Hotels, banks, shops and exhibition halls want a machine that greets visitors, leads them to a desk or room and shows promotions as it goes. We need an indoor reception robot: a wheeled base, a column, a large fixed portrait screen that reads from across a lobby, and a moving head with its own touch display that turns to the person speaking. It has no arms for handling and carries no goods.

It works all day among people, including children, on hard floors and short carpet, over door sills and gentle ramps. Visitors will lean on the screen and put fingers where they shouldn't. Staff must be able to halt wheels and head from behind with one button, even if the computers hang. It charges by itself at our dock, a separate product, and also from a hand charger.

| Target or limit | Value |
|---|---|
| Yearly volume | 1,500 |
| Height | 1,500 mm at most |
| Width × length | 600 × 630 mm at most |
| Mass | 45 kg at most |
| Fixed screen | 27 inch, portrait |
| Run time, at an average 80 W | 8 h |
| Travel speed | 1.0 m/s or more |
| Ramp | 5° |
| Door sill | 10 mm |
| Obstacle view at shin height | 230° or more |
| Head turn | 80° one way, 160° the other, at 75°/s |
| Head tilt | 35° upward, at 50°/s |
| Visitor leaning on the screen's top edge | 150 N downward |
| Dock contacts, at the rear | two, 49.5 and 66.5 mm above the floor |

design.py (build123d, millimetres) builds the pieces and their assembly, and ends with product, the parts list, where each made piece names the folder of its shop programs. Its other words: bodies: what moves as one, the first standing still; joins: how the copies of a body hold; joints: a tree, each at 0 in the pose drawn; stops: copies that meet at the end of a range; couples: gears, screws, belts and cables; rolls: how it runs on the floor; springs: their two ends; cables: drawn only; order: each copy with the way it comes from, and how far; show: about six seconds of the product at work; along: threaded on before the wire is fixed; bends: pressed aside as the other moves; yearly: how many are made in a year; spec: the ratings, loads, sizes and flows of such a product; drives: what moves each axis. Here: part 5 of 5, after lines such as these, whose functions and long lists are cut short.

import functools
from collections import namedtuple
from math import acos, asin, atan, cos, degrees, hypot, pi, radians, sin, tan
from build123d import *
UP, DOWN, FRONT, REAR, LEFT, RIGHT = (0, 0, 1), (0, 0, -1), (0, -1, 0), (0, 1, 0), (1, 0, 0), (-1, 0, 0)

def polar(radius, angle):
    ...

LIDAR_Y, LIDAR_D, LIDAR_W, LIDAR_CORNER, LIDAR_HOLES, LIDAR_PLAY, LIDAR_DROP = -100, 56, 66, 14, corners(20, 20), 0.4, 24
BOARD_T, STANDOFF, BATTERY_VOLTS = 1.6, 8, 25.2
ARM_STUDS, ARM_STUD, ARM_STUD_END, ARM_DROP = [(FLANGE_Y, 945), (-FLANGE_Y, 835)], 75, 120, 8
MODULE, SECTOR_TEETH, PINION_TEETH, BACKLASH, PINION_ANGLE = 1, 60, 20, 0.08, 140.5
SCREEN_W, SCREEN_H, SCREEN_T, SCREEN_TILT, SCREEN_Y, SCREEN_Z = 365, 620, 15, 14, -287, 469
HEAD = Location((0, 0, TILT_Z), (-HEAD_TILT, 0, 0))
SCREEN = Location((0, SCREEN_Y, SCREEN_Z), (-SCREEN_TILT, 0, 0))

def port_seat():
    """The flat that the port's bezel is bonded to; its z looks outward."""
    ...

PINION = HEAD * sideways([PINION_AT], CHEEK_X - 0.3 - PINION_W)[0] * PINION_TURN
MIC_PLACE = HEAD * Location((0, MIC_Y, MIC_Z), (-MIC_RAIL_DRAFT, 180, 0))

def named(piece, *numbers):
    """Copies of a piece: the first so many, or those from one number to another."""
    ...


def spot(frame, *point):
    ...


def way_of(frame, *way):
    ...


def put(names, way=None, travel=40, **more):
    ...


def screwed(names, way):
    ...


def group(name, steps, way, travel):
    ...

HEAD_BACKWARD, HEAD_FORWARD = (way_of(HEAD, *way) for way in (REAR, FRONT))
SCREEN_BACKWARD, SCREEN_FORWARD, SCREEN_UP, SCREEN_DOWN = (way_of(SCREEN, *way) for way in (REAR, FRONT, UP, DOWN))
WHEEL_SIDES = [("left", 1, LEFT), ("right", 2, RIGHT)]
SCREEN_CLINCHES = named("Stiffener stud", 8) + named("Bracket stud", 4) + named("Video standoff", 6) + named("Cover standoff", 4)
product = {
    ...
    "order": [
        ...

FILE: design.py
        {"group": "head works", "steps": [
            put("Tilt bracket-1"), screwed("Tilt stop screw-1", LEFT), screwed("Tilt stop nut-1", RIGHT),
            put(["Tilt servo-1", "Tilt servo shaft-1"], LEFT), screwed(named("Servo screw", 4), LEFT), put("Tilt pinion-1", RIGHT, 20), screwed("Pinion screw-1", way_of(PINION, 1, 0, 0)),
            *group("carrier", [put("Head carrier-1"), put(named("Carrier nut", 4), HEAD_FORWARD)], HEAD_FORWARD, 40), screwed(named("Web screw", 4), HEAD_FORWARD),
            put(["Processor module-1", "Card holder-1", *named("Head speaker", 2)], HEAD_BACKWARD), screwed(named("Processor screw", 4), HEAD_FORWARD)]},
        *group("head", [put("Head frame-1"), put("Glass tape-1", HEAD_FORWARD), put("Head glass-1", HEAD_FORWARD), put(["Head display-1", "Face depth camera-1", *named("Colour camera", 2)], HEAD_BACKWARD, 60),
                        *group("microphones", [put("Microphone board-1"), put(named("Microphone gasket", 6), way_of(MIC_PLACE, *DOWN), 10)], way_of(MIC_PLACE, *REAR), 60),
                        put("Side insert-1", LEFT), put("Side insert-2", RIGHT), put("Chin flap-1", way_of(HEAD, *UP), 10),
                        put("@head works", HEAD_BACKWARD, 60), screwed(named("Carrier screw", 4), HEAD_BACKWARD), put("Card tray-1", LEFT, 20)], way_of(HEAD, 0, *polar(1, PINION_ANGLE)), 90),
        *[step for _, k, out in WHEEL_SIDES for step in (*group(f"pin {k}", [put(f"Tilt pin-{k}"), put(f"Pin washer-{k}", -Vector(out), 10)], out, 20), screwed(named("Pin screw", 2 * k - 1, 2 * k), out))],
        *group("head back", [put("Head back-1"), put(named("Antenna", 2), HEAD_FORWARD, 50)], HEAD_BACKWARD, 100), screwed(named("Head back screw", 4), HEAD_BACKWARD),
        put("Left shell-1", LEFT, 150), screwed(named("Shell screw", 2), LEFT), put("Right shell-1", RIGHT, 150), screwed(named("Shell screw", 3, 4), RIGHT), screwed(named("Lug screw", 4), REAR),
        *group("front panel", [put("Upper front-1"), put("Port window-1", list(port_seat().z_dir)), put("Port bezel-1", list(port_seat().z_dir)), put("Depth window-1", REAR), put("Body grommet-1", FRONT)], FRONT, 100),
        screwed(named("Upper front screw", 4), REAR),
        put("Navigation computer-1", REAR, 120), screwed(named("Computer screw", 4), REAR),
        *group("lower rear bracket", [put("Panel bracket-3"), put(named("Bracket nut", 3, 5) + ["Bracket nut-7"], FRONT)], REAR, 40),
        *group("upper rear bracket", [put("Panel bracket-4"), put(["Bracket nut-6", "Bracket nut-8"], FRONT)], REAR, 40), screwed(named("Bracket screw", 5, 8), REAR),
        *group("fan", [put("Fan plate-1"), put(["Fan-1", "Body speaker-1"], REAR), screwed(named("Fan screw", 4) + named("Speaker screw", 4), REAR)], REAR, 40), screwed(named("Fan plate screw", 2), REAR),
        put(named("Board standoff", 10, 13), REAR), put("Neck board-1", REAR), screwed(named("Board screw", 10, 13), REAR),
        {"group": "lidar", "steps": [put("Lidar plate-1"), put("Lidar-1", UP), screwed(named("Lidar screw", 4), DOWN)]},
        put("@lidar", path=[(0, 0, -LIDAR_DROP), (0, -200, 0)]), screwed(named("Lidar plate screw", 2), DOWN),
        put("Lower front-1", FRONT, 80), screwed(named("Lower front screw", 4), DOWN),
        *group("skirt", [put("Skirt-1"), put("Light band-1", DOWN)], DOWN, 90), screwed(named("Skirt screw", 6), DOWN),
        *group("rear panel", [put("Rear panel-1"), put(["Power switch-1", "Charge socket-1"], REAR), screwed("Socket nut-1", FRONT)], REAR, 100), screwed(named("Rear panel screw", 6), REAR),
        *[put(named(piece, 2 * k - 1, 2 * k), out, 80) for _, k, out in WHEEL_SIDES for piece in ("Arm stud", "Arm spacer")],
        {"group": "screen", "steps": [put("Screen back-1"), put(SCREEN_CLINCHES, SCREEN_FORWARD),
                          put(named("Edge nut", 4), RIGHT, 10), put(named("Edge nut", 5, 8), LEFT, 10), put(named("Edge nut", 9, 11), SCREEN_DOWN, 10), put(named("Edge nut", 12, 14), SCREEN_UP, 10),
                          put("Panel tape-1", SCREEN_FORWARD), put("Screen panel-1", SCREEN_FORWARD), put("Screen glass-1", SCREEN_FORWARD),
                          put("Long rail-1", RIGHT), put("Long rail-2", LEFT), put("Short rail-1", SCREEN_UP), put("Short rail-2", SCREEN_DOWN),
                          screwed(named("Edge screw", 4), LEFT), screwed(named("Edge screw", 5, 8), RIGHT), screwed(named("Edge screw", 9, 11), SCREEN_UP), screwed(named("Edge screw", 12, 14), SCREEN_DOWN),
                          *[put(f"Corner guard-{k}", way_of(SCREEN, out[0] * cos(radians(45)), 0, -cos(radians(45)))) for _, k, out in WHEEL_SIDES],
                          put(["Video board-1", "Backlight driver-1"], SCREEN_BACKWARD), screwed(named("Video screw", 6), SCREEN_BACKWARD),
                          put("Video cover-1", SCREEN_BACKWARD), screwed(named("Video screw", 7, 10), SCREEN_BACKWARD),
                          put(named("Screen stiffener", 2), SCREEN_BACKWARD), put(named("Bracket spacer", 4), SCREEN_BACKWARD), put("Screen bracket-1", SCREEN_BACKWARD), screwed(named("Screen nut", 12), SCREEN_BACKWARD)]},
        put("@screen", path=[(0, 0, ARM_DROP + 0.5), (0, -200, 0)]),
        *[step for side, k, out in WHEEL_SIDES for step in (*[screwed(named(piece, 2 * k - 1, 2 * k), out) for piece in ("Arm washer", "Arm nut")], put(f"{side.title()} arm-1", out, 50),
                                                            screwed(named("Arm screw", 2 * k - 1, 2 * k), out))],
    ],
    "show": [
        {"move": {"roll": 400}, "light": True, "seconds": 1.5},
        {"move": {"head pan": -70, "head tilt": 22}, "seconds": 1},
        {"move": {"head pan": 0, "head tilt": -18}, "seconds": 1},
        {"move": {"head pan": 80, "head tilt": 10, "roll": 800}, "seconds": 1.8},
        {"move": {"head pan": 0, "head tilt": 0}, "seconds": 1},
    ],
    "spec": {"grams": 43000, "size": [530, None, 1358], "volts": BATTERY_VOLTS, "watts": 80, "run_hours": 8,
             "loads": [{"on": "Short rail-1", "newtons": 150, "way": DOWN, "at": spot(SCREEN, 0, SCREEN_T / 2, SCREEN_H)}]},  # a visitor who leans on the screen
}
